**Hand-over after the visit: talking toy robot**

The customer sells learning toys to families with children from three. They want a talking toy robot that shuffles about on two legs and throws foam rings. They plan 60,000 a year.

What it must do:
- Talk, record a child's voice, and obey the infrared remote they already sell and a hand waved in front of it. Eight functions must also be reachable on the robot itself.
- Shuffle, glide and turn on smooth indoor floors and tables, with its arms swinging. At its fastest it should cover at least 100 mm/s. Its body stays upright.
- Turn its head about 30° each way.
- Throw a ring a second, at least half a metre, with at least ten loaded. No ring may fit entirely into the small-parts cylinder, which is 31.7 mm across.

Limits:
- Standing with everything shut and arms down, at any point of its step: at most 270 mm high, 180 mm wide and 130 mm deep.
- At most 700 g with cells.
- 4.5 V from AA cells. They are reached only with a tool, and no screw may come loose from the cover (IEC 62115).

What children will do to it:
- Lean on its head with 50 N.
- Pull down on a hand with 69 N.
- Push the edge of any lid left open with 10 N.
- Twist head and arms by hand, at any moment. Both must give way and work again afterwards.

About us: we are a toy moulder with a hand-assembly line. Our moulds open in one straight pull, and we accept side slides only where nothing else works. Assemblers use hand-held screwdrivers, so every screw needs a straight path for the blade.

## Design

**What the brief turns into**

With a 50 N lean and its own 6 N, the robot puts 28 N on each foot. The motors are small, so the head and both arms need a slip. A ring must be wider than 31.7 mm, and that sets the size of the head.

**Design decisions**

1. **Wheels in the shoes.** A true step lifts one foot. The ankles stand 62 mm apart, so the weight lies 31 mm from the standing ankle, but the sole reaches only 27.2 mm sideways. The robot would fall unless it also swayed, which needs more driven joints. A single wheeled base stays up but cannot shuffle. So each shoe has a driven wheel 20 mm behind the ankle and an idler 38 mm ahead. Wheels running in turn shuffle, together they glide, and against each other they turn.

2. **A body that cannot fold.** Free hips would let the torso pitch over. Inside each hollow leg runs a second link, of acetal and the same 56.5 mm length, hung 13 mm behind and 10.5 mm above the hip. This parallelogram keeps shoe and torso parallel. Four pivots with 0.1 mm play give 0.4 / 13 rad, about 1.8° of pitch. A rocker between the links sends one leg back as the other goes forward. The hip shaft passes through a curved window in each link, whose ends stop the stride at ±12°, or ±11.7 mm at the foot.

3. **Four gear stages.** A 130-size motor lies across each shoe. Four 10:28 stages give 2.8⁴ = 61.5:1.
   - Speed: 12,500 rpm at 6 V is about 9,400 at 4.5 V, so the 22.8 mm tyre runs freely at 0.18 m/s. Three stages would give 0.5 m/s and use up a foot's 47 mm stroke past the other foot in 0.09 s.
   - Torque: rolling drag at a tenth of the weight is 0.6 N × 11.4 mm = 7 mN·m. The drive is rated at 28 mN·m.
   - Stall: 100 mN·m on the last gear's 7 mm pitch radius is 14 N at the tooth. With a form factor of 0.3, 14 N / (3 × 0.5 × 0.3 mm²) is 31 MPa, half of what acetal takes.

4. **Rings in the head.** Thirteen 4 mm rings stack 52 mm high, and their tube is 38 mm across. Between main board and cell bay the chest has 35 mm, which the neck motor and linkage also need. The head has the room, a lid for loading and a mouth to throw from. The rings are 33 mm across: at 32 mm they would be only 0.3 mm too wide for the small-parts cylinder, and cut foam can vary by as much.

5. **A spinning rotor throws.** A spring plunger must be cocked for each ring and stays loaded when the power is off. A rotor stops with its motor. Its tyre, 21.4 mm across, squeezes the ring by 1.7 mm against the opposite wall. At 9,300 rpm the rim does 10.4 m/s, and a ring rolling along the wall leaves at half that. Falling 187 mm takes 0.2 s, so it flies about 1 m before drag.

6. **One turn, one ring.** A 9 mm crank slides a 3 mm pusher by 18 mm under the stack. The gate is 5.2 mm high, so it passes one ring and holds back the second. At 450°/s it feeds 1.25 rings a second. The crank gives 22 mN·m / 9 mm = 2.4 N, against a stack that weighs 0.04 N. A finger on the crank trips a microswitch at rest.

7. **Neck and shoulders that slip.** Both use the same spring, which presses a plate on a friction face with 20 N. With friction of 0.2 at mean radii of 5.3 and 4 mm, it slips at about 40 mN·m. The head needs about 2 N × 0.3 × 19 mm = 11 mN·m, and its gear motor is rated at 30. A cam trips a switch when the head looks ahead, so the centre is found again after a slip. The arms have no motors: a rod from each link rocks a crank on the arm's axle.

8. **Paths for a child's force.**
   - Lean: crown, magazine, launcher floor, head shells, torso, then a 6 mm steel shaft through both hips. A lean 40 mm ahead of the hips levers on the 13 mm between leg and link: 50 N × 53 mm / (2 × 13 mm) is about 100 N on each hip. The shaft then bends at 100 N × 18 mm / 21 mm³ = 86 MPa, and soft C10C yields at about 200. The 4 mm link shaft is worse off: about 80 N in the foot's line gives 80 N × 18 mm / 6.3 mm³ = 230 MPa, so it needs a harder steel or a larger diameter before release.
   - Pull: a 14 mm acetal axle runs in the torso's collar and in a rib behind it. At the collar, 69 N × 18.4 mm / 250 mm³ = 5 MPa.
   - Open lid: it leans on a bar between the hinge cheeks. 10 N at 78 mm, over a 4 mm lever, is about 200 N on the bar, or 33 MPa.

9. **Voice, keys and power.** Three AA cells in series lie behind a back door, whose two necked screws stay caught in it. The main board and the key board stand behind the chest, with eight keys on one silicone mat and the gesture sensor below them. A third board under the crown serves the launcher, the microphone and the remote's receiver. A 28 mm speaker sits behind one ear. With all five motors stalled the supply draws 3.2 A, so a resettable fuse guards it.

**How the pieces are made**

- Shells, frames, keys and covers: injection-moulded ABS, mostly 1.6 to 1.8 mm thick with about 1° of draft. Limbs and body split into halves, so each half leaves its mould in one pull. Only lid, crown and shoulder axle need slides.
- Gesture window, chevron and lit ear rings: moulded blue polycarbonate.
- Gears, wheels, links and shoulder axles: moulded acetal, which runs on steel and ABS with little friction.
- Tyres: moulded rubber, stretched on. Key mat: pressed silicone.
- Rings: die-cut foam. Cell contacts: stamped, nickel-plated steel. Springs: coiled wire. Shafts: cold-heading steel with grooves for clips.
- Bought: three 130 motors, two N20 gear motors, speaker, microphone, switches, lamps, capacitors, pins, clips and screws.

**Wiring**

Each foot's pair runs down inside the leg, close to the hip and ankle axes. A twelve-core loom passes through the hollow neck. Leads that cross the torso's joint lie in loops, so they are plugged in with the chest held 50 mm off. Each motor has 100 nF across its tags.

**Order of assembly**

1. Build the gearboxes and close the shoes round them.
2. Hang links, arm rods, clutches and inner thighs on the two shafts, clip them, add the feet and close the legs. Finish the left leg before the right one goes on, since its screws are driven from between the legs.
3. Build launcher, crown and face; close the head and add the neck drive.
4. Fit window, keys, mat and boards to the chest.
5. Fit contacts and switches to the rear shell, lay in the legs, and screw the rocker's mount over both shafts.
6. Lay in the head, strap down its motor, plug in the leads and close the chest from behind.
7. Push the arms on their axles and drive one cross screw each.
8. Load cells and rings.

For service, the battery door comes off first; then six screws at the back free the chest, while head, arms and legs stay in the rear shell.

**Check against the brief**

- Height 245 mm, width 160 mm, depth 117 mm at full stride, and about 120 mm with the head turned as well: met, against 270, 180 and 130 mm.
- Mass: met, at an estimated 620 g against 700 g.
- Speed: 0.18 m/s gliding, running free; to be tested under load. Shuffling moves the body at half that, about 0.09 m/s.
- Swinging arms: met in the shuffle, by 12° × 11.5 mm / 9.5 mm, about ±15°. Missed in a glide or turn, when the links stand still: the wheels' speeds must vary there too.
- Smooth floors: to be tested. The sole clears the floor by only 1.5 mm and its heel skid by less, so a door sill stops it.
- Upright body: met, within about 2.3° of play, since each shaft's seat adds 0.06 mm to the pivots' 0.4 mm.
- Head turn: met, ±35°.
- Rings: thirteen loaded, met. Rate: 1.25 a second at 4.5 V; to be tested with tired cells. Distance: to be tested.
- Small-parts cylinder: the nominal ring is 1.3 mm too wide to fit, and one cut 0.3 mm too small is still 1 mm too wide. To be tested, batch by batch.
- 50 N lean: missed at the back and the front of the head. A lean more than about 30 mm behind the hips tips the robot over its heels, as rocking onto the skids carries it 8 mm back, and the head ends 54 mm behind the hips. To hold a lean there, the heels must meet the floor at least 50 N × 54 mm / 56 N, about 48 mm, behind the ankles, within the 130 mm of depth; the skids end at 35 mm. Each link would then carry 50 N × 54 mm / (2 × 13 mm), about 104 N, which is about 60 MPa in its foot pin and 300 MPa in the link shaft. So heels, links, pins and shaft have to be worked out together before release, and the model doesn't have this change yet. More than 56 N × 38 mm / 50 N, about 43 mm, ahead it tips over the idlers, and the toes, 1.5 mm up, catch it too late. The head ends 55 mm ahead, so the idlers must move to 50 N × 55 mm / 56 N, about 49 mm, ahead of the ankles. That lengthens the soles too, so it has to be worked out with the heels. Nearer in, the lean is to be tested once the link shaft is stronger. A lean 40 mm ahead of the hips pulls each link with 50 N × 40 mm / (2 × 13 mm), about 80 N, which is 45 MPa in its 4 mm foot pin. The ankle's 5 mm ABS boss needs the support of both its ends: on one alone it would see 100 N × 6 mm / 12 mm³ = 50 MPa.
- 69 N pull: to be tested. The forearm's ledge that holds the fist sees about 32 MPa.
- 10 N on the open lid: to be tested. At 33 MPa the ABS bar has little in hand.
- Twisting: head and arms slip at about 40 mN·m, but the head only as far as its hard stops at ±39°, and an arm only until it meets the ear. Past those neither gives way, so the buyer must say what twist they have to bear. Wear and the strength of those stops are to be tested.
- Eight functions: met with eight keys. Speech, recording, remote and gestures: to be tested.
- 4.5 V and tool access: met, by three 1.5 V cells and two screws. Caught screws: the 2.5 mm threads lie behind 2.1 mm lips, whose hold is to be tested.
- One-pull moulds: met, but for the three pieces with slides, whose pin and screw holes lie across the pull, as do the lid's catches. Whether drilling could replace the crown's and the axle's slides has to be worked out first.
- A straight path to every screw: met, as long as the left leg is closed first.
- The feet have no encoders, so the robot drifts off a straight line. Whether that will do stays open: the buyer must say how much drift is allowed, or each foot needs an encoder.

design.py (build123d, millimetres) builds the pieces and their assembly, and ends with product, the parts list, where each made piece names the folder of its shop programs. Its other words: bodies: what moves as one, the first standing still; joins: how the copies of a body hold; joints: a tree, each at 0 in the pose drawn; stops: copies that meet at the end of a range; loops: pins that close a linkage; couples: gears, screws, belts and cables; followers: pushed along until they touch; rolls: how it runs on the floor; springs: their two ends; cables: drawn only; order: each copy with the way it comes from, and how far; show: about six seconds of the product at work; along: threaded on before the wire is fixed; bends: pressed aside as the other moves; limbs: a latch, tab or flap that bends as part of its piece; yearly: how many are made in a year; spec: the ratings, loads, sizes and flows of such a product; drives: what moves each axis; tools: tool points with their payload. Part 1 of 4:

FILE: design.py
"""Talking toy robot that shuffles on wheeled shoes and throws foam rings. x is its left, -y its front."""
import math
from bisect import bisect
from functools import cache
from itertools import accumulate

from build123d import *


# ---- Skeleton: heights over the floor, and distances from the middle
HEAD_Z, TORSO_Z = 200, 120  # origins of the head's and the torso's pieces
SHOULDER_X, SHOULDER_Z = 58.5, 142
HIP_X, HIP_Z = 31, 86
ANKLE_Z, LEG = 30, 56.5
STRIDE, HIP_RANGE = 7.5, 12
ARM_POSE = {1: -2, -1: -106}  # about x, from hanging; 1 is the left side, -1 the right
ARM_REACH = (-143, 141)  # the forearm meets the ear
NECK_RANGE = 35
LID_OPEN = 143

# ---- Moulding and fastening
WALL, THIN, RIB = 1.8, 1.6, 1.4
DRAFT, FINE_DRAFT, SHUT_OFF = 1, 0.6, 3  # the last where the mould's halves shut on each other
CORNER_R, ROOT_R = 0.8, 0.4  # inside corners between walls, and at the roots of ribs and bosses
GAP, PLAY = 0.05, 0.15  # a glue line; the room a side round what is laid in or runs
SCREW_D, SHORT_SCREW, LONG_SCREW, CROSS_SCREW = 2.2, 6.5, 9.5, 16  # thread-forming screws
PILOT, CLEAR, BOSS, WELL, WELL_TUBE = 1.76, 2.4, 4.6, 4.8, 7.4
PIVOT_SCREW, CAP_SCREW, CAP_PILOT = 5, (2.6, 6, 9), 2.1  # washer-head screws; the second's thread, length and head
PEG_D, PEG_L, PEG_BOSS = 1.6, 2, 3.6  # they locate two halves
PIVOT_PLAY = 0.1  # on the diameter, at each of the four pivots that keep the body upright
CLUTCH_R, CLUTCH_T, SPIGOT_D = 6, 3, 6  # neck and shoulders slip alike: friction face, plate and spigot
CLUTCH_WIRE, CLUTCH_SPRING_D, CLUTCH_COILS, CLUTCH_FREE, CLUTCH_FITTED = 1, 9, 3, 10.5, 7.5  # 20 N, which slips at 0.04 N m
PIN_D, SHORT_PIN, LONG_PIN, AXLE_L = 2, 10, 16, 18
PIN_SEAT, PIN_PRESS = 1.98, 1.92  # a pin's hole in ABS; a knurled shaft's in acetal. Knurls are drawn plain
TYRE_STRETCH, ROTOR_STRETCH = 0.05, 0.1  # the rotor's speed takes 0.05 of it
BOARD_T = 1.6

# ---- Skins. A row is: height, half width, front, rear, fullness in front, fullness behind, and the middle's x
HEAD = ((-43, 18, -18, 17, 2.1, 2.1, 0), (-37, 35, -35, 33, 2.3, 2.3, 0), (-30, 44, -45, 42, 2.4, 2.4, 0), (-16, 51, -53, 49, 2.5, 2.5, 0),
        (0, 53, -55, 51, 2.4, 2.6, 0), (15, 51, -51, 51, 2.3, 2.8, 0), (28, 45.5, -44, 48.5, 2.3, 3.1, 0), (36, 37.5, -37, 44, 2.3, 3.2, 0),
        (41, 29.5, -29.5, 40.5, 2.3, 2.8, 0), (47, 16.5, -18, 33.5, 2.3, 2.4, 0))
TORSO = ((-48, 7, -9, 7, 2.3, 2.3, 0), (-43, 18, -19, 17, 2.4, 2.4, 0), (-34, 28, -25, 23, 2.6, 2.6, 0), (-23, 36, -27.5, 27, 2.8, 2.8, 0),
         (-9, 39.5, -28, 28, 3.1, 2.9, 0), (10, 40, -28, 29, 3.1, 2.9, 0), (25, 39, -27, 28, 3.1, 2.8, 0), (35, 33, -23, 24, 2.6, 2.6, 0), (41, 24, -18, 19, 2.3, 2.3, 0))
FOREARM = ((-68, 10.5, -10.5, 10.5, 2.4, 2.4, 9.5), (-58, 12.5, -12.5, 12.5, 2.5, 2.5, 9), (-45, 13, -13, 13, 2.5, 2.5, 8.5),
           (-32, 12.5, -12.5, 12.5, 2.4, 2.4, 7.5), (-22, 11, -11, 11, 2.2, 2.2, 6))
FIST = ((-79, 6.5, -8, 5, 2.6, 2.6, 0), (-75, 9.5, -11.5, 8, 3, 3, 0), (-68, 11, -13, 9.5, 3, 3, 0), (-59, 11, -13, 9.5, 3, 3, 0), (-52, 8.5, -9.5, 8, 2.6, 2.6, 0))
SHIN = ((-62, 18.5, -20.5, 20.5, 2.6, 2.6, 0), (-50, 18, -20.5, 20.5, 2.6, 2.6, 0), (-37, 16.5, -19, 19, 2.5, 2.5, 0), (-18, 14.6, -16, 15.6, 2.2, 2.2, 0))
SHOE = ((7, 23.5, -47.5, 34, 2.7, 2.9, 0), (17, 22.8, -46, 33.5, 2.7, 2.9, 0), (23, 20.8, -42.5, 32, 2.6, 2.9, 0), (27, 17.8, -38, 30, 2.5, 2.8, 0), (30.5, 12, -31, 26, 2.5, 2.6, 0))
SOLE = ((1.5, 26.2, -50.2, 36.4, 2.7, 2.9, 0), (4.5, 27.2, -51.2, 37.4, 2.7, 2.9, 0), (8, 26.6, -50.5, 36.7, 2.7, 2.9, 0), (11, 24.8, -48.6, 35.2, 2.7, 2.9, 0))
FOOT_WIDEST = -18

# ---- Head, from HEAD_Z
HEAD_BOTTOM, HEAD_SIDE = -40.3, 47.5
HEAD_GATE_Z, GATE_RELIEF = -10, 7  # the shells are gated under an ear, whose web has a hole there
EYE_AT, EYE = (22.7, 12.7), (10.8, -13.4, 13.4, 2.2, 2.2)  # an outline is: half width, from, to, and fullness at each end
MOUTH_TOP, MOUTH, MOUTH_DEPTH = -6, (28.5, -22, 22, 2.4, 2.4), 2.6
SLOT_W, SLOT_Z = 35.4, (-15.4, -8.8)
MIC_AT, MIC_Y, MIC_D, MIC_H = (0, -21.8), -43.4, 6, 2.7
EAR_AT, EAR_R, EAR_SPLIT, EAR_FACE = (1, 3.5), 26.5, 57, 65
EAR_HOOK, EAR_SLOTS = (10, 7), 8  # half sizes of the opening that the hooks go through
EAR_LAMP = (38, 18.5, 52)  # angle over the front, radius and x of the lamp's flange
SPEAKER_X, SPEAKER_D = 60.2, 28
CROWN, CROWN_PROUD, CROWN_TOP, CROWN_TAB_Z = (35, -44, 46, 2.3, 3.2), 1.8, 44, (20.2, 23.5)
CHEVRON = ((-25.5, -21), (-16, -32), (-5, -39.5), (5, -39.5), (16, -32), (25.5, -21), (22, -18), (10, -28.5), (0, -32), (-10, -28.5), (-22, -18))
LID_Y, LID, LID_SEAT, LID_TOP = 6.5, (25, -33.5, 33.5, 2.2, 2.05), 39, 45
HINGE, KNUCKLE_R, KNUCKLE_W, HINGE_PIN = (48.5, 35), 2.5, 10, 16
LID_BAR, LID_BAR_LOW = (1.2, 5), -6  # the open lid's stop, from the hinge
CATCH_ARM, CATCH_HIGH, CATCH_SLOT, LID_SLIT = (-13, 1), 3.5, 0.9, -21  # from the lid's middle
CATCH_AT, CATCH_R, CATCH_TURN, CATCH_GRIP = (23.65, -11), 1.5, 12, 0.75  # the bump snaps under a lip of the crown's pan, whose wall stands at that angle
THUMB_TAB, SCOOP_R, SCOOP_Z = (6, 2.5), 10, 39.6  # half width and reach of the lid's tab
HEAD_SCREWS = [((s * x, z), y) for x, z, y in ((39.5, 19, -17), (26, -28, -21)) for s in (1, -1)]  # place, and y of the joint
HEAD_BOARD_Z, HEAD_BOARD_HOLES = 29, ((12, -14), (-12, -14))
HEAD_BOARD = ((-23, -10), (-23, -26), (-10, -37), (10, -37), (23, -26), (23, -10))
NECK_R, NECK_FLANGE, NECK_END = 12.5, (15, -44.5, -42.8), -49.5
NECK_LUG, NECK_RIB = (3, 18), (13.6, 16)  # the hard stops: the lug's half width and reach, and a rib's two faces

# ---- Launcher, from HEAD_Z
RING_D, RING_HOLE, RING_T, RINGS = 33, 12, 4, 13
WELL_Y, CHANNEL, SHOT = 11, 16.9, 150
FLOOR_Z, GATE_Z, CHANNEL_END = -15, -9.8, -43.5
ROTOR_AT, ROTOR_D, ROTOR_RIM, ROTOR_W, ROTOR_LIP = (25.1, -9.5), 20, 16.6, 3.6, (18.2, 0.8)
ROTOR_OPENING = 19  # in the guide wall; stretched on its rim, the tyre is 21.4 across
FEED_AT, FEED_R, FEED_FACE, FEED_PIN, FEED_ROOF = (-30, 12), 9, 1.6, 3, 1.5
FEED_CAM, FEED_NOSE, FEED_SWITCH_AT, HOOD_FRONT = 7.5, 1.6, (-26.4, -1.5), 5  # a finger on the crank trips the home switch at rear dead centre
KEELS, KEEL_W, RUNNER_W = ((-6, -1), (24.5, 29.5)), 3, 5  # they guide the pusher in line with the crank
PUSHER_T, PUSHER_TAIL, SET_BACK = 3, 43.5, 1.5  # it clears the second ring of thin foam, and retires behind the well
LAUNCHER = ((-36, -32), (-21.5, -32), (-19, -34.5), (-19, -45), (19, -45), (19, -34.5), (21.5, -32), (36, -32), (39, -20), (39, 0), (27, 37), (14, 37), (10, 45.3), (-10, 45.3),
            (-14, 37), (-29, 37), (-43.4, 22), (-43.4, -5))
LAUNCHER_TABS = ((33, -32), (-33, -32), (22, 37), (-22, 37))
TAB_W, TAB_H = 2.6, 3.2  # they carry a child's lean on the crown into the shells
GUSSET_X, GUSSET_L, GUSSET_H = 12, 40, 9
LAUNCHER_SCREWS = ((-24, -24), (27.5, -27.5), (24, 22), (-26, 32))

# ---- Torso, from TORSO_Z
TORSO_BOTTOM, TORSO_TOP, WAIST = -46.5, 39.5, -8.5
COLLAR_X, COLLAR_STEP, COLLAR_R = 45.5, 42, (17.4, 15.2)
JOURNAL_D, INNER_JOURNAL_D, ARM_RIB_X = 14, 12, 30.7  # the arm's two bearings
PANEL_Y, PANEL_Z, PANEL = -28.6, 5, (26, -45, 25.5, 2.4, 2.4)
KEY_D, KEY_PROUD, KEY_TRAVEL = 10.2, 1.8, 0.8  # the pill meets the board with the key still 1 proud
ROUND_KEYS = [(s * x, z) for x, z in ((7.7, 21), (17.6, 12.7), (17.6, 0.8)) for s in (1, -1)]
MIC_KEY_AT, MIC_KEY = (0, 10.6), ((-9.2, -4), (9.2, -4), (4, 4.6), (-4, 4.6))
STORY_KEY_AT, STORY_KEY = (0, 1), ((-6, -3.7), (6, -3.7), (9.2, 3.7), (-9.2, 3.7))
KEYS = [*ROUND_KEYS, MIC_KEY_AT, STORY_KEY_AT]
WINDOW_TOP, WINDOW, WINDOW_PROUD = -8.3, (31.5, -19.5, 19.5, 1.9, 1.9), 2
WINDOW_CENTRE, SENSORS, SENSOR_D = -4.5, ((-11, -13.6), (0, -14.2), (11, -13.6)), 5.4
HOOD_AT, HOOD, HOOD_FACE, HOOD_T, SENSOR_BORE = (0, -14.1), (15.5, -4.1, 4.1, 4, 4), -27.4, 1, 3.3
PILL_D, PILL_T = 3, 0.5  # of conductive rubber
KEY_BOARD_Y, KEY_BOARD_HOLES = -22, ((0, 25.3), (10.6, -4.6), (-10.6, -4.6))
KEY_BOARD = ((-20.5, -19), (20.5, -19), (23, -12), (23, 19), (14, 29), (-14, 29), (-23, 19), (-23, -12))
MAIN_BOARD_Y, MAIN_BOARD, MAIN_BOARD_HOLES = -15.6, (28.7, -17, 19), [(s * 26, z) for z in (-3, 14) for s in (1, -1)]
TORSO_SCREWS = [((s * x, z), y) for x, z, y in ((32.5, -3, 0), (19.5, 33, -4), (9, -41.5, 2)) for s in (1, -1)]
BAY, BAY_FLOOR, BAY_TOP = (22.6, 27.3), 23, 38  # half sizes for three AA cells (IEC LR6, 14.5 x 50.5)
CELL_D, CELL_L, CELL_PITCH, CELL_Y = 14.3, 50.3, 15, 30.2
DOOR_RIM, DOOR_BACK, DOOR_EAR, DOOR_SCREWS = 27.2, 41, 2.1, ((31.5, -13), (-31.5, -13))
CAPTIVE_D, CAPTIVE_L, CAPTIVE_NECK, CAPTIVE_THREAD = 2.5, 10, 1.8, 4  # the door's M2.5 screws stay in it (IEC 62115)
DOOR_LIP, DOOR_LIP_D, INSERT_D, INSERT_L = 1.4, 2.1, 3.5, 4  # the lip that the thread is caught behind; the brass nut in the torso
CONTACT_T, CONTACT_LEG, CONTACT_LEG_W, CONTACT_CORNER = 0.3, 4.6, 2, 0.4
CONTACT_LEVELS = (-11, -4.5, 5.5)  # from the cell's axis: the legs' tips, and the plate's two edges
SPRING_WIRE, SPRING_D, SPRING_COILS, SPRING_FREE = 0.4, 5, 3, 8.4  # 3 N on the shortest cell
SPRING_FITTED = 2 * (BAY[1] - CONTACT_T) - CELL_L
SWITCH_Z, SWITCH_Y, SWITCH = -38, 20.5, (8.6, 4.4, 4.5)  # a fingertip clear of the door
NECK_MOTOR_Z, STRAP_Z, STRAP_X, STRAP_Y = 24, 19.5, 10.8, 4
DRIVER_BAR, DRIVER_T, DRIVER_W, DRIVER_END = 7, 2.4, 2.5, 4  # the first from the neck motor's face to the clutch's friction face
CLUTCH_END = DRIVER_BAR + CLUTCH_T + CLUTCH_FITTED
NECK_CAM_R, NECK_CAM, NECK_CAM_LOW = 8.6, (40, 80), 2  # its first edge trips the centre switch when the head looks straight on
NECK_SWITCH_AT, NECK_SWITCH_Z = (3.6, 14.6), NECK_MOTOR_Z + 0.2

# ---- Walking linkage
HIP_SHAFT, LINK_SHAFT, SHAFT_CHAMFER = (6, 41.5), (4, 29), 0.4  # diameter and half length
HIP_CLIP, LINK_CLIP, CLIP_PLAY = (23, 5, 11, 0.7), (27.6, 2.3, 6, 0.6), 0.05  # DIN 6799: x of its groove, the groove's diameter, outside, thickness
HIP_RIB, HIP_HUB = (12.1, 13.6), 9.4
LINK_X, LINK_T, LINK_OFFSET = 26, 3, (13, 10.5)  # the parallelogram's short side, in y and z
LINK_EYE, LINK_FOOT, LINK_PIN, LINK_LUG = 7, 5.2, 4, 6.6
LINK = ((13, 13.8), (1.5, 14.6), (-6, 12.2), (-6.2, 6), (-8, 4.2), (-8, 0.6), (0, -10), (0, -31), (2.5, -39), (11.3, -47.8), (14.8, -44.3), (7.6, -36), (7.6, 1), (9, 4), (14.4, 7.4))  # from the hip
LINK_FLANGE = ((5.6, 7.6), (-36, 1), 6.5)  # along the blade's rear edge: y, z and height
ROCKER_ARM, ROCKER_BALL, ROCKER_BAR, ROCKER_POST, ROCKER_HUB = 22, 4, 6.4, 6.4, 6
MOUNT_Y, MOUNT_CHEEK, MOUNT_JOINT, MOUNT_SCREWS = (-5.2, -3.3), (10, 11.5), 6, ((7.5, -18), (-7.5, -18))
ROD_PIN, ROD_T, CRANK_R, PIVOT_D = (-11.5, 2.5), 2.5, 9.5, 4.2

# ---- Arm, from the shoulder's centre
BALL_R, BALL_FLAT = 16.5, -12.5
BALL_SHELL, BALL_WALL = 2.1, 3  # the second at the flat, which carries the arm
AXLE_FLANGE, AXLE_BORE = (-16.8, -15, 20), 7.2  # from, to, diameter; it takes a pull on the arm against the collar
PLUG_END, PLUG_FLAT, CROSS_X = 1.6, 4.8, -6.4  # the axle's end in the ball, and the screw through both
BALL_PEGS = ((0, -10.2), (10.8, -22))
CAP_AXIS, CAP_ANGLE = Vector(0.65, -0.52, 0.55).normalized(), 59
STUB_X, STUB_R, STUB_END, ARM_SCREW_Z = 5.5, 8.3, -37, -31
FOREARM_TOP, CUFF = -23, ((-12, -44), (2, -44), (9, -50), (15, -58), (19, -64), (26, -65))
FIST_X, WRIST, WRIST_Z = 4.5, (5.2, -6.4, 6.4, 2, 2), -41.2
FIST_PEGS = ((-10.4, -63.5), (6.9, -63.5))
PANEL_LINE = (16.5, -26, -42, 20)  # on the forearm's front: x, from, to, and where its foot ends

# ---- Leg, from the hip
HIP_R, THIGH_R, THIGH_END, KNEE_Z, GUARD_T = 14.5, 13.3, -33, -20, 1.35
SHIN_TOP = KNEE_Z - 0.4  # room for its gate under the knee guard
GUARD = ((-26, -50), (-20, -48), (-15, -41), (-6, -34), (5, -29), (26, -24))
HEM = ((-26, -50.5), (-20, -52), (-12, -57.5), (-5, -60.9), (5, -60.9), (13, -58.5), (26, -54))
LEG_SCREW, ANKLE_D, ANKLE_W = (-6.5, -27), 5, 6
HORN, HORN_Z = 2.6, 7.5  # what is left of the ball's inner half beside the seam

# ---- Foot, from the floor under the ankle
SOLE_FLOOR, SHOE_RIM, SHOE_TOP = 3.3, 9, 29.5
INSTEP = ((-26, 31), (-12, 24.5), (45, 24.5))
TRIM_Y, TRIM, TRIM_SEAT, TRIM_ARCH = -27.5, (15.5, -3.8, 3.8, 2.8, 2.8), 26.8, 48
TONGUE, TONGUE_Y = ((-8.5, 20), (8.5, 20), (8, 31), (-8, 31)), (-11.6, -9.5)  # it stands in front of the ankle, under the shin's hem
SHOE_SCREWS, SHOE_JOINT = [(s * x, y) for x, y in ((14, -34.5), (13, 21)) for s in (1, -1)], 6
MODULE, PINION, GEAR, SHIFT, BACKLASH = 0.5, 10, 28, 0.3, 0.1  # four like stages, 61.5 to 1
CENTRES, STAGES, GEAR_W, GEAR_STEP = MODULE * (PINION + GEAR) / 2, 4, 2.4, 3
AXLE_Y, WHEEL_D, WHEEL_RIM, WHEEL_X = 20, 22, 18.4, (-7.6, -1.6)
AXLE_Z = WHEEL_D / 2
WHEEL_FITTED, ARCH_GAP = 22.8, 0.5  # across the tyre once it is stretched on its rim, and the room round it in the heel
AXLE_GEAR_W, PINION_BACK, SKID_Y, SKID_Z = 3, -1.4, (32, 35), 0.5
TRAIN_Y = [AXLE_Y - (STAGES - k) * CENTRES for k in range(STAGES + 1)]  # motor, three compound gears, axle
MOTOR_FACE, FIRST_GEAR_X, COVER_X, COVER_T = 7, 12.6, 15.6, 1.5  # the cover stands clear of the first wheel's gate
PIN_X = {1: (MOTOR_FACE + 0.1, SHORT_PIN), 2: (-0.2, LONG_PIN), 3: (-0.2, LONG_PIN)}  # start and length of each gear's pin
FRAME_REAR, COVER_SCREWS, PIN_SLOT = 26, ((-25, 8), (-17, 17.3)), 0.2
IDLER_Y, IDLER_D, IDLER_W, IDLER_PIN = -38, 9, 10, 3

# ---- Bought units
MOTOR_D, MOTOR_FLATS, MOTOR_L, MOTOR_SHAFT, MOTOR_BOSS = 20.1, 15.1, 25, 9, 6.1  # 130 size
N20_W, N20_H, N20_GEARS, N20_CAN, N20_SHAFT, N20_FLAT, N20_SHAFT_L, N20_SCREWS = 12, 10, 9, 15, 3, 2.5, 10, 9
MOTOR_TAG, N20_TAG, TAG_T = 6.6, 4, 0.4  # the motors' solder tags: from the axis, and thickness
CAPACITOR, CAPACITOR_AT, CAPACITOR_PITCH, CAPACITOR_LEAD = (4, 3, 2.4), (-4.2, -1.4), 2.5, 0.5  # its foot lies there from the middle of a motor's back
SPEAKER_H, SPEAKER_RIM, SPEAKER_GASKET, SPEAKER_TRAY, SPEAKER_FLOOR, SPEAKER_CUP = 5, 2, 0.6, 2.6, 22, 13.5
MIC_CLOTH, MIC_PADS = 4.4, 2.2
SWITCH_TRAVEL, SWITCH_PINS = 2, 3.2
MICRO, MICRO_FOOT, MICRO_HOLES, MICRO_HOLE, MICRO_PINS, MICRO_PIN_END = (12.8, 6.5, 5.8), -1.5, 6.5, 2, 5.08, -5  # subminiature microswitch, from between its holes
LEVER_HINGE, LEVER_L, LEVER_W, LEVER_T, LEVER_SLOPE, LEVER_STROKE, PLUNGER_X, PLUNGER_D = (-5.4, 5.3), 10.8, 3.2, 0.3, 12.5, 10.5, -1.5, 1.6

# ---- Sockets: their middles on the boards
MAIN_SOCKETS = {"left foot": (-24, -12.5), "head": (-12.3, -12.7), "battery": (0.3, -12.8), "switch": (17.5, -12.5), "right foot": (24, -12.5),
                "centre": (-25.3, 5.5), "neck": (25.3, 5.5), "keys": (12, 15.5)}
KEY_SOCKET = (-12, 21.5)
HEAD_SOCKETS = {"main": (0, -20.5), "rotor": (18.5, -14), "feed": (-18.5, -14), "left lamp": (17.5, -22), "right lamp": (-17.5, -22), "speaker": (9, -29), "microphone": (-9, -29),
                "home": (0, -29)}
CELL_PLUG, POWER_PLUG, SIGNAL_PLUG = (2.5, 9.8), (2, 6), (1, 4.3)  # pitch and height of JST XH, PH and SH
# Each kind of lead has a JST SH plug of its own count of ways, so that none fits a socket that would harm it; switches and the microphone have two
WAYS = {"rotor": 3, "feed": 3, "neck": 3, "left lamp": 4, "right lamp": 4, "speaker": 5}
SOCKET_TURN = {"neck": 270}
WIRE_D, CORE_D, HEAD_CORES, KEY_CORES = 0.9, 0.7, 12, 7

SIDES = (1, -1)
SHOULDER, HIP = SHOULDER_Z - TORSO_Z, HIP_Z - TORSO_Z  # their heights in the torso
LINK_AT = LINK_OFFSET[0], HIP + LINK_OFFSET[1]
X, Y, Z = Vector(1, 0, 0), Vector(0, 1, 0), Vector(0, 0, 1)
CUT, COMMON = Mode.SUBTRACT, Mode.INTERSECT
FAR = 70  # beyond any piece


# ================= Features. Each lies along an axis, from start to end, and narrows by its draft on the way.
def spot(axis, at, level):
    """The point at that level on the axis; at gives the other two coordinates, in the order x, y, z."""
    at = list(at)
    at.insert("xyz".index(axis), level)
    return Vector(*at)


def lean(start, end, draft):
    return abs(end - start) * math.tan(math.radians(draft))


def post(axis, at, start, end, d, draft=0):
    base = Plane(spot(axis, at, start), z_dir=spot(axis, (0, 0), end - start))
    if not draft:
        return Solid.make_cylinder(d / 2, abs(end - start), base)
    return Solid.make_cone(d / 2, d / 2 - lean(start, end, draft), abs(end - start), base)


def grown(points, by):
    """A polygon with its sides moved outward."""
    turn = math.copysign(1, sum(a[0] * b[1] - a[1] * b[0] for a, b in zip(points, [*points[1:], points[0]])))
    corners = []
    for k, p in enumerate(points):
        a, b = [Vector(v[1] - u[1], u[0] - v[0]).normalized() * turn for u, v in ((points[k - 1], p), (p, points[(k + 1) % len(points)]))]
        shift = (a + b) * (by / (1 + a.dot(b)))
        corners.append((p[0] + shift.X, p[1] + shift.Y))
    return corners


def prism(axis, points, start, end, draft=0, r=0, grow=0, at=(0, 0)):
    """A polygon, with corners of radius r."""
    ends = (start, grow), (end, grow - lean(start, end, draft))
    near, far = [[spot(axis, (u + at[0], v + at[1]), level) for u, v in grown(points, by)] for level, by in ends]
    walls = [(near[k - 1], near[k], far[k], far[k - 1]) for k in range(len(points))]
    solid = Solid(Shell([Face(Wire.make_polygon(corners)) for corners in (near, far, *walls)]))
    return solid.fillet(r, solid.edges().group_by(Axis((0, 0, 0), spot(axis, (0, 0), 1)))[1]) if r else solid


def pad(axis, us, vs, start, end, draft=0, r=0):
    return prism(axis, [(us[0], vs[0]), (us[1], vs[0]), (us[1], vs[1]), (us[0], vs[1])], start, end, draft, r)


def about(middle, half):
    return middle - half, middle + half


def over(line, top):
    """The polygon between a line of points and the height top."""
    return [*line, (line[-1][0], top), (line[0][0], top)]


def oval(axis, at, level, half, low, high, n_low, n_high, begin=51.5):
    """A closed outline; fullness 2 is an ellipse and 3 nearly a rounded box."""
    points = []
    for k in range(24):
        c, s = math.cos(turn := math.radians(15 * k + begin)), math.sin(turn)
        n = n_high if s > 0 else n_low
        r = (abs(c) ** n + abs(s) ** n) ** (-1 / n)
        points.append(spot(axis, (at[0] + half * r * c, at[1] + (high if s > 0 else -low) * r * s), level))
    return Wire([Edge.make_spline(points, periodic=True, parameters=list(range(25)))])


def plug(axis, at, start, end, outline, grow=0, draft=0):
    half, low, high, *full = outline
    wires = [oval(axis, at, level, half + by, low - by, high + by, *full, begin=156.5) for level, by in ((start, grow), (end, grow - lean(start, end, draft)))]
    return Solid.make_loft(wires, ruled=True)


def row_at(rows, z):
    """The sizes at height z and their slopes, on curves through the rows that never overshoot them."""
    rates = [[(v - u) / (b[0] - a[0]) for u, v in zip(a, b)] for a, b in zip(rows, rows[1:])]
    slopes = [rates[0], *([2 * p * q / (p + q) if p * q > 0 else 0 for p, q in zip(a, b)] for a, b in zip(rates, rates[1:])), rates[-1]]
    k = max(i for i in range(len(rows) - 1) if i == 0 or rows[i][0] <= z)
    h = rows[k + 1][0] - rows[k][0]
    t = (z - rows[k][0]) / h
    ends = list(zip(rows[k], rows[k + 1], slopes[k], slopes[k + 1]))
    sizes = [(1 + 2 * t) * (1 - t) ** 2 * a + t * (1 - t) ** 2 * h * p + t * t * (3 - 2 * t) * b + t * t * (t - 1) * h * q for a, b, p, q in ends]
    return sizes, [p + (q - p) * t for a, b, p, q in ends]


@cache
def skin(rows, depth=0, widest=0):
    """The smooth solid through the rows, or what lies that deep under its surface."""
    heights = [rows[0][0] + (rows[-1][0] - rows[0][0]) * k / 400 for k in range(401)]
    line = [row_at(rows, z)[0][:2] for z in heights]
    run = [0, *accumulate(map(math.dist, line, line[1:]))]
    count, sections = 2 * len(rows) + 4, []
    for k in range(count + 1):
        z = heights[min(bisect(run, run[-1] * k / count - 1e-6), 400)]  # at even steps along the outline
        (_, half, front, rear, n_front, n_rear, x), slope = row_at(rows, z)
        inset = [depth * math.hypot(1, s) for s in slope[1:4]]
        sections.append(oval("z", (x, widest), z, half - inset[0], front + inset[1] - widest, rear - inset[2] - widest, n_front, n_rear))
    return Solid.make_loft(sections)


def turned(axis, at, profile):
    """A solid of revolution; the profile's points are level, radius and, where the corner is round, its radius."""
    points = [spot(axis, (at[0] + p[1] * 0.6, at[1] + p[1] * 0.8), p[0]) for p in profile]
    face = Face(Wire.make_polygon(points))
    for point, p in zip(points, profile):
        if len(p) > 2:
            face = face.fillet_2d(p[2], [min(face.vertices(), key=lambda v: (Vector(v) - point).length)])
    return Solid.revolve(face, 360, Axis(spot(axis, at, 0), spot(axis, (0, 0), 1)))


def ball(r, at=(0, 0, 0)):
    return Solid.make_sphere(r, Plane(at, x_dir=(0, -0.6, 0.8), z_dir=(1, 0.08, 0.06)))


def joined(*shapes):
    return shapes[0].fuse(*shapes[1:])


def end_face(shape, way):
    return shape.faces().sort_by(Axis((0, 0, 0), way))[-1]


def rounded(shape, way, r=CORNER_R):
    """With a fillet round its last face that way."""
    return shape.fillet(r, end_face(shape, way).edges())


def footed(shape, way, r=CORNER_R):
    """A wall or boss with a fillet spreading round its foot, which is its last face that way."""
    foot = end_face(shape, way)
    ground = Solid.extrude(Face.make_rect(2 * FAR, 2 * FAR, Plane(foot.center(), z_dir=way)), way)
    both = ground + shape
    return both.fillet(r, both.faces().sort_by(SortBy.AREA)[-2].inner_wires()[0].edges()) - ground


def blended(shape, tool, mode=Mode.ADD, r=CORNER_R):
    """The two combined, with a fillet along their seam."""
    with BuildPart() as both:
        add(shape)
        add(tool, mode=mode)
        fillet(both.edges(Select.NEW), r)
    return both.part


def pilot(axis, at, start, end):
    """For a thread-forming screw."""
    return post(axis, at, start, end, PILOT, FINE_DRAFT)


def bearing(axis, at, waist, start, end, d):
    """A bore that two pins form; they meet at its waist."""
    return joined(post(axis, at, waist, start, d, -FINE_DRAFT), post(axis, at, waist, end, d, -FINE_DRAFT))


def screw_well(axis, at, joint, outside, socket=1):
    """The tube that takes a screw's head down to the joint, with a socket that centres the other half's boss, and the room in it."""
    way = math.copysign(1, outside - joint)
    tube = post(axis, at, joint - way * socket, outside, WELL_TUBE, -FINE_DRAFT)
    room = joined(post(axis, at, joint + way * WALL, outside, WELL, -FINE_DRAFT), post(axis, at, joint - way, joint + way * 3, CLEAR))
    return tube, room + post(axis, at, joint, joint - way * socket, BOSS + 0.15, -3) if socket else room


def peg(axis, at, way):
    """It stands out of the parting face of the half on that side."""
    r, tip = PEG_D / 2, -way * PEG_L
    return turned(axis, at, [(0, 0), (0, r), (tip * 0.8, r), (tip, r - 0.3), (tip, 0)])


def peg_hole(axis, at, way):
    return post(axis, at, 0, way * (PEG_L + 1), PEG_D + 2 * GAP)


def coil(outer, wire, length):
    """A spring, drawn as a tube of its fitted length."""
    with BuildPart() as spring:
        with BuildSketch():
            Circle(outer / 2)
            Circle(outer / 2 - wire, mode=CUT)
        extrude(amount=length)
    return spring.part


def teeth(count, shift, start, end, phase=0):
    """An involute spur gear about x; at phase 0 a tooth points to +y."""
    pitch_r, pressure = MODULE * count / 2, math.radians(20)
    base, tip, root = pitch_r * math.cos(pressure), pitch_r + MODULE * (0.9 + shift), pitch_r - MODULE * (1.25 - shift)
    involute = lambda r: math.tan(a := math.acos(min(base / r, 1))) - a
    half = lambda r: (MODULE * (math.pi / 2 + 2 * shift * math.tan(pressure)) - BACKLASH / 2) / (2 * pitch_r) + involute(pitch_r) - involute(r)
    point = lambda r, a: Vector(start, r * math.cos(a), r * math.sin(a))
    radii, edges = (root, (max(root, base) + tip) / 2 - 0.1, tip), []
    for k in range(count):
        a, b = [math.radians(phase) + 2 * math.pi * i / count for i in (k, k + 1)]
        rising, falling = [point(r, a - half(r)) for r in radii], [point(r, a + half(r)) for r in radii[::-1]]
        edges += [Edge.make_three_point_arc(*rising), Edge.make_line(rising[-1], falling[0]), Edge.make_three_point_arc(*falling), Edge.make_line(falling[-1], point(root, b - half(root)))]
    return Solid.extrude(Face(Wire(edges)), (end - start, 0, 0))


def mirrored(part, plane=Plane.YZ):
    with BuildPart() as other:
        add(part)
        mirror(about=plane, mode=Mode.REPLACE)
    return other.part


# ================= Head. way is -1 for a front shell and 1 for a rear one.
def eye_outline(side, grow):
    return plug("y", (side * EYE_AT[0], EYE_AT[1]), -25, -60, EYE, grow + 0.4, DRAFT)


def mouth_outline(grow):
    return plug("y", (0, MOUTH_TOP), -25, -60, MOUTH, grow + 0.4, DRAFT) & pad("y", about(0, 40), (-50, MOUTH_TOP + grow + 0.4), -24, -61, DRAFT)


def crown_outline(grow, low=12, high=50):
    return plug("z", (0, 0), low, high, CROWN, grow + lean(low, 33, FINE_DRAFT), FINE_DRAFT)


def neck_openings(way, reach=1):
    """The bore, and the notches for the neck driver.."""
    return [post("z", (0, 0), HEAD_BOTTOM + 5, NECK_END - reach, 2 * (NECK_R - WALL)), pad("y", about(0, 14), (NECK_END - 1, NECK_FLANGE[1] - 0.1), -way, way * (DRIVER_W / 2 + GAP))]


def ear_opening(side, way):
    x = side * HEAD_SIDE
    return pad("y", about(x, 3), about(EAR_AT[1], EAR_HOOK[1]), EAR_AT[0] + way * EAR_HOOK[0], -way, -SHUT_OFF)


def head_shell(way):
    with BuildPart() as shell:
        add(skin(HEAD))
        add(pad("y", about(0, HEAD_SIDE), (HEAD_BOTTOM, FAR), 0, way * FAR, FINE_DRAFT), mode=COMMON)
        add(crown_outline(0.1, 22), mode=CUT)
        add(skin(HEAD, WALL) & pad("y", about(0, HEAD_SIDE - WALL), (HEAD_BOTTOM + WALL, 44), -way, way * FAR, FINE_DRAFT), mode=CUT)
        for side in SIDES:
            add(ear_opening(side, way), mode=CUT)
        # The neck: a hollow journal with a flange under the torso's top
        flange_r, flange_low, flange_high = NECK_FLANGE
        neck = joined(post("z", (0, 0), HEAD_BOTTOM + 1, NECK_END - 1, 2 * NECK_R),
                      post("z", (0, 0), flange_low - 1, flange_high + 1, 2 * flange_r) & pad("y", about(0, 20), (flange_low, flange_high), 0, way * 20, FINE_DRAFT))
        add(neck & pad("y", about(0, 20), (NECK_END, 0), 0, way * 20, FINE_DRAFT))
        add(neck_openings(way), mode=CUT)
        for x, y in LAUNCHER_TABS:  # sockets for the launcher's tabs
            if y * way > 0:
                at, bore = (x, FLOOR_Z - WALL + TAB_H / 2), math.hypot(TAB_W, TAB_H) + 0.3
                add(post("y", at, y, way * FAR, bore + 2.4, -FINE_DRAFT) & skin(HEAD, WALL / 2))
                add(post("y", at, y, way * FAR, bore, FINE_DRAFT) & skin(HEAD, WALL - 0.2), mode=CUT)
    return shell.part


def make_head_front():
    with BuildPart() as shell:
        add(head_shell(-1))
        for side in SIDES:
            add(eye_outline(side, 0), mode=CUT)
        add(mouth_outline(0), mode=CUT)
        for at, joint in HEAD_SCREWS:
            add(post("y", at, joint, -FAR, BOSS, -FINE_DRAFT) & skin(HEAD, WALL / 2))
            add(pilot("y", at, joint, joint - 14), mode=CUT)
    return shell.part


def hinge_notch():
    return pad("y", about(0, HINGE_PIN / 2 + 0.1), (HINGE[1] + LID_BAR_LOW - 0.4, 45), 44.5, 55, -SHUT_OFF)


def make_head_rear():
    with BuildPart() as shell:
        add(head_shell(1))
        add(hinge_notch(), mode=CUT)
        add(pad("y", about(0, NECK_LUG[0]), (NECK_FLANGE[1] + 0.2, NECK_FLANGE[2] - 0.2), NECK_R - 1, NECK_LUG[1], FINE_DRAFT))  # lug between the neck's hard stops
        for at, joint in HEAD_SCREWS:
            tube, room = screw_well("y", at, joint, FAR)
            add(tube & skin(HEAD, WALL / 2))
            add(room, mode=CUT)
    return shell.part


@cache
def make_left_eye():
    with BuildPart() as eye:
        add(skin(HEAD, -0.3) & eye_outline(1, -GAP))
        add(skin(HEAD, WALL + GAP) & eye_outline(1, 1.3) & pad("y", about(0, FAR), about(EYE_AT[1] - 4, 13), -20, -FAR, DRAFT))  # flange
        add(skin(HEAD, WALL + 1.2), mode=CUT)
    return eye.part


def make_right_eye():
    return mirrored(make_left_eye())


def make_mouth():
    back = MOUTH_DEPTH + THIN
    with BuildPart() as mouth:
        add(skin(HEAD, 0.1) & mouth_outline(-GAP))
        add(skin(HEAD, WALL + GAP) & mouth_outline(1.3))  # flange
        add(skin(HEAD, back), mode=CUT)
        recess = plug("y", (0, MOUTH_TOP), -58, -30, MOUTH, -1.1, DRAFT) & pad("y", about(0, 40), (-50, MOUTH_TOP - 1.1), -59, -29, DRAFT)
        add(recess - skin(HEAD, MOUTH_DEPTH), mode=CUT)
        add(post("y", MIC_AT, MIC_Y + MIC_H, -FAR, MIC_D + 2.4, -DRAFT) & skin(HEAD, back - 0.8))  # microphone socket
        add(post("y", MIC_AT, MIC_Y + MIC_H, MIC_Y, MIC_D + 2 * GAP), mode=CUT)
        add(post("y", MIC_AT, MIC_Y, -FAR, MIC_CLOTH + 0.2) & skin(HEAD, back - 0.4), mode=CUT)
        add(post("y", MIC_AT, MIC_Y, -FAR, 1.5), mode=CUT)
        add(pad("y", about(0, SLOT_W / 2), SLOT_Z, -43, -60, -DRAFT, 0.8), mode=CUT)
    return mouth.part


def ear_skirt(shift=0):
    """What lies on the head's side of the ear ring; at the top it follows the head in."""
    x = HEAD_SIDE + 0.1 + shift
    return prism("y", [(30, -40), (x, -40), (x, 21), (x - 2.2, 25.8), (x - 6.6, 31), (30, 31)], -40, 40)


def ear_windows():
    return [pad("x", about(s * (EAR_HOOK[0] + 1.45), 1.7), about(0, EAR_HOOK[1]), HEAD_SIDE - WALL - 0.35, HEAD_SIDE + 5, -DRAFT) for s in SIDES]


def make_ear_ring():
    web = HEAD_SIDE + 0.1 + THIN
    angle, radius, lamp_x = EAR_LAMP
    with BuildPart() as ring:
        add(turned("x", (0, 0), [(40, 0), (40, EAR_R + 3.2), (HEAD_SIDE + 2, EAR_R + 2.4, 25), (EAR_SPLIT, EAR_R), (EAR_SPLIT, 0)]))
        add(ear_skirt(), mode=CUT)
        room = post("x", (0, 0), EAR_SPLIT, 40, 2 * (EAR_R - 1.3), FINE_DRAFT) - ear_skirt(THIN)
        add(room.fillet(CORNER_R, [edge for edge in room.edges().filter_by(GeomType.LINE, reverse=True) if edge.center().X < web + GAP]), mode=CUT)
        add(post("x", (0, 0), 40, 55, 13), mode=CUT)  # for the leads
        add(post("x", (0, HEAD_GATE_Z - EAR_AT[1]), 40, 55, GATE_RELIEF), mode=CUT)
        for s in SIDES:  # hooks behind the head's wall, and the windows that mould them
            add(pad("x", about(s * (EAR_HOOK[0] - 0.9), 0.75), about(0, EAR_HOOK[1] - 0.2), web - 0.5, HEAD_SIDE - WALL - 1.7, DRAFT))
            add(pad("x", about(s * (EAR_HOOK[0] + 0.7), 2.1), about(0, EAR_HOOK[1] - 0.4), HEAD_SIDE - WALL - 0.35, HEAD_SIDE - WALL - 1.7))
        add(ear_windows(), mode=CUT)
        for turn in (90 - angle, angle - 90):  # a lamp's seat in front and behind, so that one ring serves both sides
            seat = pad("x", about(0, 3.2), (radius + 1.05, radius + 2.35), web - 0.5, lamp_x + 1.5, DRAFT)
            add(Rot(turn, 0, 0) * seat.cut(post("z", (lamp_x, 0), 0, 30, 3.1), pad("x", about(0, 1.55), (0, 30), lamp_x, 60)))
    return ring.part


def ear_slots(grow=0):
    slot = prism("x", [(5, -0.55), (13.5, -0.9), (13.5, 0.9), (5, 0.55)], EAR_FACE - 5.5, EAR_FACE + 1, -DRAFT, 0.45, grow)
    return [Rot(360 * (k + 0.5) / EAR_SLOTS, 0, 0) * slot for k in range(EAR_SLOTS)]


def make_ear_grille():
    face, spigot = EAR_FACE, EAR_R - 1.4
    with BuildPart() as grille:
        add(turned("x", (0, 0), [
            (face - 1.6, 0), (face - 2.2, 15), (face - 0.1, 17.2, 0.8), (face, 21, 0.6), (face - 1, 21.6), (face - 1.2, EAR_R - 0.4, 4), (EAR_SPLIT + GAP, EAR_R),
            (EAR_SPLIT + GAP, spigot), (EAR_SPLIT - 2, spigot - 0.1), (EAR_SPLIT - 2, spigot - 1.2), (face - 2.8, spigot - 1.4, 2), (face - 2.4, 17.6),
            (SPEAKER_X - 2, 15.5), (SPEAKER_X - 2, SPEAKER_D / 2 + 0.15), (SPEAKER_X, SPEAKER_D / 2 + 0.1), (SPEAKER_X, 12.6), (face - 3.8, 12.4), (face - 3.2, 0)]))
        add(ear_slots(), mode=CUT)
    return grille.part


def lid_pan(grow, start, end):
    """Its rear wall leans back, out of the way of the opening lid."""
    half, front, rear, *full = LID
    rims = [(z, grow + 0.03 * (z - LID_SEAT), 0.6 * (z - LID_SEAT)) for z in (start, end)]
    return Solid.make_loft([oval("z", (0, LID_Y), z, half + by, front - by, rear + by + back, *full, begin=156.5) for z, by, back in rims], ruled=True)


def chevron_outline(grow):
    return prism("z", CHEVRON, 29, 48, SHUT_OFF, 0.9, grow + 0.6)


def thumb_scoop(grow=0):
    return post("y", (0, SCOOP_Z + SCOOP_R), LID_Y + LID[1] + 2.5, -38, 2 * (SCOOP_R + grow))


def at_catches(profile):
    """A profile, outward and upward from the middle of each catch's bump."""
    left = Pos(CATCH_AT[0], LID_Y + CATCH_AT[1], LID_SEAT + CATCH_HIGH / 2) * Rot(0, 0, -CATCH_TURN) * prism("y", profile, -2.2, 2.2)
    return [left, mirror(left, Plane.YZ, mode=Mode.PRIVATE)]


def catch_pockets():
    """Their roofs are lips at 45 degrees."""
    roof = CATCH_R * math.sqrt(2) + GAP
    return at_catches([(0, -5), (3.1, -5), (3, roof - 3), (0.35, roof - 0.35)])


def hinge_slot():
    """For the lid's neck, as far back as the bar."""
    slot = pad("z", about(0, KNUCKLE_W / 2 + PLAY + 0.2), (LID_Y + LID[2] - 1.9, FAR), 27, 46, FINE_DRAFT)
    return slot & pad("z", about(0, 10), (30, HINGE[0] + LID_BAR[0] - 0.2), 26, 47, SHUT_OFF)


def hinge_relief():
    return pad("z", about(0, HINGE_PIN / 2 + 0.35), (41, 58), HINGE[1] + LID_BAR_LOW, 14, -SHUT_OFF)


def end_tabs(end, grow=0, draft=0):
    """One in front and two behind; each starts at its flat lower end."""
    front, rear = CROWN_TAB_Z
    return [pad("z", about(x, 6 + grow), ys, low, end, draft) for x, ys, low in ((0, (-50, -30), front), (14.2, (30, 55), rear), (-14.2, (30, 55), rear))]


def make_crown():
    hinge_y, hinge_z = HINGE
    half = KNUCKLE_W / 2 + PLAY
    with BuildPart() as crown:
        add(skin(HEAD, -CROWN_PROUD) & crown_outline(-GAP, 12, CROWN_TOP))
        tabs = [pad("z", about(0, 50), about(0, 10), 28, 42), *end_tabs(40)]
        for tab in tabs:  # they lie under the shells' edge
            add(skin(HEAD, WALL + 0.1) & crown_outline(2, 13, 43) & tab)
        add(skin(HEAD, WALL + 1.4) - crown_outline(-2.5, 34), mode=CUT)
        room = blended(skin(HEAD, 0), crown_outline(-1.7, 11, CROWN_TOP - THIN), COMMON)
        add(blended(room, lid_pan(0.3 + THIN, LID_SEAT - THIN, CROWN_TOP + 1), CUT, ROOT_R), mode=CUT)  # round the pan that the lid lies in
        add(thumb_scoop(THIN) & skin(HEAD, -0.9) & pad("z", about(0, 15), (-40, 0), 30, CROWN_TOP - 1))
        add(rounded(lid_pan(0.3, LID_SEAT, CROWN_TOP + 1), -Z, ROOT_R), mode=CUT)
        add(thumb_scoop(), mode=CUT)
        lip = CATCH_R - CATCH_GRIP
        add(catch_pockets() + at_catches([(lip - 0.4, 1.3), (lip + 1.3, 3.7), (lip - 0.4, 3.7)]), mode=CUT)  # and a lead-in over each
        add(footed(post("z", (0, WELL_Y), LID_SEAT - THIN, LID_SEAT - THIN - 2, 2 * (CHANNEL + 3.1), DRAFT), Z, ROOT_R))  # collar over the magazine
        add(post("z", (0, WELL_Y), LID_SEAT - THIN, 30, 2 * (CHANNEL + 1.75)), mode=CUT)
        add(post("z", (0, WELL_Y), 30, 50, 2 * (CHANNEL + 0.4)), mode=CUT)
        add(chevron_outline(0), mode=CUT)
        for at in HEAD_BOARD_HOLES:
            add(footed(post("z", at, HEAD_BOARD_Z + BOARD_T, LID_SEAT - THIN, BOSS, -DRAFT), Z, ROOT_R))
            add(pilot("z", at, HEAD_BOARD_Z + BOARD_T, LID_SEAT - 1.4), mode=CUT)
        # Hinge: two cheeks, and between them a bar that the open lid leans on
        bar, low = [hinge_y + y for y in LID_BAR], hinge_z + LID_BAR_LOW
        cheek = [(43.6, 38.5), (43.6, low - 0.1), (bar[1] + 0.9, low - 0.1), (bar[1] + 0.9, hinge_z - 1.5), (hinge_y + 1.5, hinge_z + 2.8)]
        add(hinge_relief(), mode=CUT)
        for s in SIDES:
            add(prism("x", cheek, s * half, s * HINGE_PIN, r=0.8) & pad("z", about(0, HINGE_PIN / 2 + 0.03), (40, 60), low - 1, CROWN_TOP, FINE_DRAFT))
        add(hinge_slot(), mode=CUT)
        add(pad("z", about(0, half + 0.5), bar, low, hinge_z - KNUCKLE_R))
        add(post("x", HINGE, -HINGE_PIN / 2 - 0.5, HINGE_PIN / 2 + 0.5, PIN_SEAT), mode=CUT)
    return crown.part


def make_chevron():
    with BuildPart() as chevron:
        add(skin(HEAD, -CROWN_PROUD - 0.2) & chevron_outline(-GAP))
        add(skin(HEAD, 2 * GAP) & pad("z", about(0, 3.5), (CHEVRON[2][1] - 1.4, CHEVRON[2][1] + 1.5), 29, 40, DRAFT))  # lip under the crown
        add(skin(HEAD, 1.1), mode=CUT)
        add(thumb_scoop(), mode=CUT)
    return chevron.part


def lid_neck():
    """The neck's side view, shut, from the hinge. Its back is level when the lid is open."""
    out = Vector(math.sin(math.radians(LID_OPEN)), -math.cos(math.radians(LID_OPEN)))
    back = lambda z, r=KNUCKLE_R - 0.02: ((r - out.Y * z) / out.X, z)
    top, rear = LID_TOP - HINGE[1] - 0.8, LID_Y + LID[2] - HINGE[0]
    return [back(2), back(top), (rear - 1.4, top), (rear - 1.4, LID_SEAT - HINGE[1]), (rear + 0.5, LID_SEAT - HINGE[1]), (0.02 - KNUCKLE_R, 0)]


LID_MIDDLE, LID_LEVELS = (0, LID_Y - HINGE[0]), (LID_SEAT - HINGE[1], LID_TOP - HINGE[1])  # from the hinge


def lid_notch(grow=0):
    """For the thumb, under the front edge."""
    return post("z", (0, LID_MIDDLE[1] + LID[1] - 9), LID_LEVELS[0] - 1 - grow, LID_LEVELS[1] - THIN + grow, 25 + 2 * grow, -3 if grow else 3)


def catch_zone(side, grow=0):
    """The stretch of the skirt that springs."""
    (tip, root), rim = [LID_MIDDLE[1] + y for y in CATCH_ARM], LID_LEVELS[0]
    return pad("x", (tip - grow, root), (rim - 1, rim + CATCH_HIGH + grow), side * 20, side * FAR)


def catch_slots():
    return [catch_zone(s, CATCH_SLOT) - catch_zone(s) for s in SIDES]


def lid_slits():
    (rim, top), y = LID_LEVELS, LID_MIDDLE[1] + LID_SLIT
    return [pad("z", about(s * 20, 3.5), about(y, 0.6), rim - 1, top - THIN, FINE_DRAFT) for s in SIDES]

def make_lid():
    """Shut, about its hinge."""
    middle, (rim, top) = LID_MIDDLE, LID_LEVELS
    with BuildPart() as lid:
        add(plug("z", middle, rim, top, LID, 0, 3))
        add(lid_notch(), mode=CUT)
        fillet(lid.faces().sort_by(Axis.Z)[-1].edges(), 1.2)
        front = middle[1] + LID[1]
        tab = pad("z", about(0, THUMB_TAB[0]), (front - THUMB_TAB[1], front + 6), top - THIN, top, 3, 3)
        add(tab.fillet(0.8, tab.faces().sort_by(Axis.Z)[-1].edges()))
        add([ball(CATCH_R, (s * CATCH_AT[0], middle[1] + CATCH_AT[1], rim + CATCH_HIGH / 2)) for s in SIDES])  # a catch on each side
        root = pad("z", about(0, 15), (middle[1] + LID[2] - 3.3, 0), rim - 2, top, -DRAFT)  # the skirt is thicker where the neck joins it
        add(rounded(plug("z", middle, rim - 1, top - THIN, LID, -THIN, 3) - lid_notch(1.1) - root, Z), mode=CUT)
        add(catch_slots() + lid_slits(), mode=CUT)
        rear = middle[1] + LID[2] - 2
        for x in about(0, KNUCKLE_W / 2 - 1):  # ribs at the neck
            add(prism("x", [(rear, rim + 1), (rear, top - 1), (rear - 7, top - 1), (rear - 2, rim + 1)], *about(x, 0.55)) & pad("z", about(x, 0.55), (rear - 8, rear + 1), top, rim, FINE_DRAFT))
        add(prism("x", lid_neck(), -KNUCKLE_W / 2, KNUCKLE_W / 2))
        add(post("x", (0, 0), -KNUCKLE_W / 2, KNUCKLE_W / 2, 2 * KNUCKLE_R))
        add(post("x", (0, 0), -KNUCKLE_W, KNUCKLE_W, PIN_D + 0.2), mode=CUT)
    return lid.part


# ================= Launcher
def motor_outline(grow, start, end):
    """Round a 130 motor that stands with its flats to the sides."""
    return post("z", ROTOR_AT, start, end, MOTOR_D + 2 * grow, -FINE_DRAFT) & pad("z", about(ROTOR_AT[0], MOTOR_FLATS / 2 + grow), about(ROTOR_AT[1], 20), start, end, -FINE_DRAFT)


def make_launcher_floor():
    low = FLOOR_Z - WALL
    with BuildPart() as floor:
        add(prism("z", LAUNCHER, low, FLOOR_Z, r=1.5))
        for x, y in LAUNCHER_TABS:
            add(pad("z", about(x, TAB_W / 2), sorted((y + math.copysign(5, y), y - math.copysign(7, y))), low, low + TAB_H))
        # Guide walls; the ring rolls along the first
        for s, ys in ((-1, (CHANNEL_END, FEED_AT[1] - FEED_R - 4.6)), (1, (CHANNEL_END, ROTOR_AT[1] - ROTOR_OPENING / 2)), (1, (ROTOR_AT[1] + ROTOR_OPENING / 2, WELL_Y + 12))):
            add(footed(pad("z", about(s * (CHANNEL + THIN / 2), THIN / 2), ys, FLOOR_Z, GATE_Z, FINE_DRAFT), -Z, ROOT_R))
        for front, rear in KEELS:
            add(pad("z", about(FEED_AT[0], KEEL_W / 2 + PLAY), (front - 2 * FEED_R - 0.5, rear + 0.5), low, FLOOR_Z), mode=CUT)
        add(post("z", ROTOR_AT, low, FLOOR_Z, 6.5), mode=CUT)  # under the motor's shaft and the rotor's gate
        for at in LAUNCHER_SCREWS:
            add(post("z", at, low, FLOOR_Z, CLEAR), mode=CUT)
    return floor.part


def feed_hood(grow, start, end):
    return post("z", FEED_AT, start, end, 2 * (FEED_R + 2.8 + grow), SHUT_OFF)


def hood_inside():
    return rounded(feed_hood(0, GATE_Z, FEED_FACE - FEED_ROOF), Z)


def hood_opening():
    """For the home switch."""
    return pad("z", about(FEED_AT[0], 15), (HOOD_FRONT - 10, HOOD_FRONT), GATE_Z + THIN, FEED_FACE + 1, -DRAFT)


def make_magazine():
    top, tube_top = GATE_Z + THIN, LID_SEAT - THIN
    with BuildPart() as magazine:
        add(prism("z", LAUNCHER, GATE_Z, top, r=1.5, grow=-0.5))
        add(footed(post("z", (0, WELL_Y), top, tube_top, 2 * (CHANNEL + 2.1), FINE_DRAFT), -Z))
        for x in about(0, GUSSET_X):  # they spread a lean on the crown over the guide walls
            gusset = prism("x", [(0, top), (0, top + GUSSET_H), (-GUSSET_L, top + 1), (-GUSSET_L - 0.1, top)], x - THIN, x + THIN)
            add(footed(gusset & pad("z", about(x, THIN / 2), (-50, 1), top, top + GUSSET_H, FINE_DRAFT), -Z, ROOT_R))
        add((footed(feed_hood(1.3, top, FEED_FACE), -Z) & prism("z", LAUNCHER, top, FEED_FACE, r=1.5, grow=-0.5)) - hood_opening())
        add([post("z", (x, FEED_SWITCH_AT[1]), top, top + 3, MICRO_HOLE - GAP) for x in about(FEED_SWITCH_AT[0], MICRO_HOLES / 2)])
        for x, ys in ((-CHANNEL - 0.6, (0, 30)), (FEED_AT[0], (KEELS[0][0] - 2 * FEED_R, -1)), (0, (WELL_Y + CHANNEL + 1.5, PUSHER_TAIL))):  # ribs that hold the pusher down
            add(pad("z", about(x, 0.6), ys, GATE_Z, PUSHER_LEVELS[1] + 0.2))
        add(hood_inside(), mode=CUT)
        add(post("z", (0, WELL_Y), GATE_Z, tube_top, 2 * CHANNEL - 0.2, -FINE_DRAFT), mode=CUT)
        add(post("z", FEED_AT, GATE_Z, FEED_FACE, 4.2), mode=CUT)
        for y in about(FEED_AT[1], N20_SCREWS / 2):
            add(post("z", (FEED_AT[0], y), GATE_Z, FEED_FACE, 1.8), mode=CUT)
        socket = pad("z", about(ROTOR_AT[0], MOTOR_FLATS / 2 + 1.5), about(ROTOR_AT[1], 20), top, top + 10, DRAFT)
        add(footed(post("z", ROTOR_AT, top, top + 10, MOTOR_D + 3, DRAFT) & socket, -Z))  # the rotor's motor is glued into this
        add(rounded(motor_outline(0.02, top, top + 11), -Z, ROOT_R), mode=CUT)
        add(post("z", ROTOR_AT, GATE_Z, top, MOTOR_BOSS + 0.1), mode=CUT)
        for at in LAUNCHER_SCREWS:
            add(post("z", at, FLOOR_Z, GATE_Z, BOSS, -DRAFT))
            add(bearing("z", at, GATE_Z, FLOOR_Z, top, PILOT - 0.1), mode=CUT)
    return magazine.part


PUSHER_LEVELS = FLOOR_Z + GAP, FLOOR_Z + PUSHER_T
CRANK_LOW = PUSHER_LEVELS[1] + 0.3 - FEED_FACE


def make_pusher():
    """Its nose pushes the lowest ring, its back carries the others, and the crank pin runs in its yoke."""
    (low, high), x, r = PUSHER_LEVELS, FEED_AT[0], RING_D / 2 + 0.3
    yoke, (x0, x1) = FEED_AT[1] + FEED_R, about(x, FEED_R + FEED_PIN / 2 + 0.2)
    with BuildPart() as pusher:
        add(prism("z", [(x0 - 1.6, yoke - 4), (-12, yoke - 4), (10, yoke), (10, PUSHER_TAIL - 2), (7, PUSHER_TAIL), (-9, PUSHER_TAIL), (-21, yoke + 4), (x0 - 1.6, yoke + 4)], low, high, DRAFT, 1))
        add(pad("z", about(x, RUNNER_W / 2), (KEELS[0][0], KEELS[1][1]), low, high, DRAFT, 1))
        add(turned("z", (0, WELL_Y + SET_BACK), [(low, 0), (low, r), (high - 0.6, r + 0.05), (high, r + 1), (high, 0)]), mode=CUT)  # the nose, with a ramp on top
        add(pad("z", (x0, x1), about(yoke, FEED_PIN / 2 + 0.1), low, high, -FINE_DRAFT, 1.2), mode=CUT)
        for ys in KEELS:
            add(pad("z", about(x, KEEL_W / 2), ys, low, FLOOR_Z - WALL, r=1))
    return pusher.part


def d_bore(start, end):
    """For the N20 gear motor's 3 mm D shaft, its flat to +y."""
    return post("z", (0, 0), start, end, N20_SHAFT - 0.04) & pad("z", about(0, 3), (-3, N20_FLAT - N20_SHAFT / 2 - 0.02), start, end)


def make_feed_crank():
    """From the motor's face."""
    low = CRANK_LOW
    with BuildPart() as crank:
        with BuildSketch(Plane.XY.offset(low)):
            with Locations((0, FEED_R / 2)):
                SlotCenterToCenter(FEED_R, 4.6, rotation=90)
            Circle(3.3)
        extrude(amount=2.3)
        add(post("z", (0, 0), low + 2.3, -3.3, 6.4, DRAFT))
        add(pad("z", about(0, FEED_NOSE + 0.05), (-FEED_CAM - 0.05, 0), low, -4.5, FINE_DRAFT, FEED_NOSE - 0.1))  # works the home switch
        add(post("z", (0, FEED_R), low, FLOOR_Z + 0.4 - FEED_FACE, FEED_PIN, FINE_DRAFT))
        add(d_bore(-3, -N20_SHAFT_L - 0.5), mode=CUT)
    return crank.part


def make_rotor():
    """Its tyre stands on a lip."""
    r, (lip, t) = ROTOR_RIM / 2, ROTOR_LIP
    with BuildPart() as rotor:
        add(turned("z", (0, 0), [(-t, PIN_PRESS / 2), (-t, lip / 2), (0, lip / 2), (0, r), (ROTOR_W, r), (ROTOR_W, r - 1.3), (0.6, r - 1.4),
                                 (0.6, 2.6), (ROTOR_W, 2.5), (ROTOR_W, PIN_PRESS / 2 + 0.3), (ROTOR_W - 0.3, PIN_PRESS / 2)]))
    return rotor.part
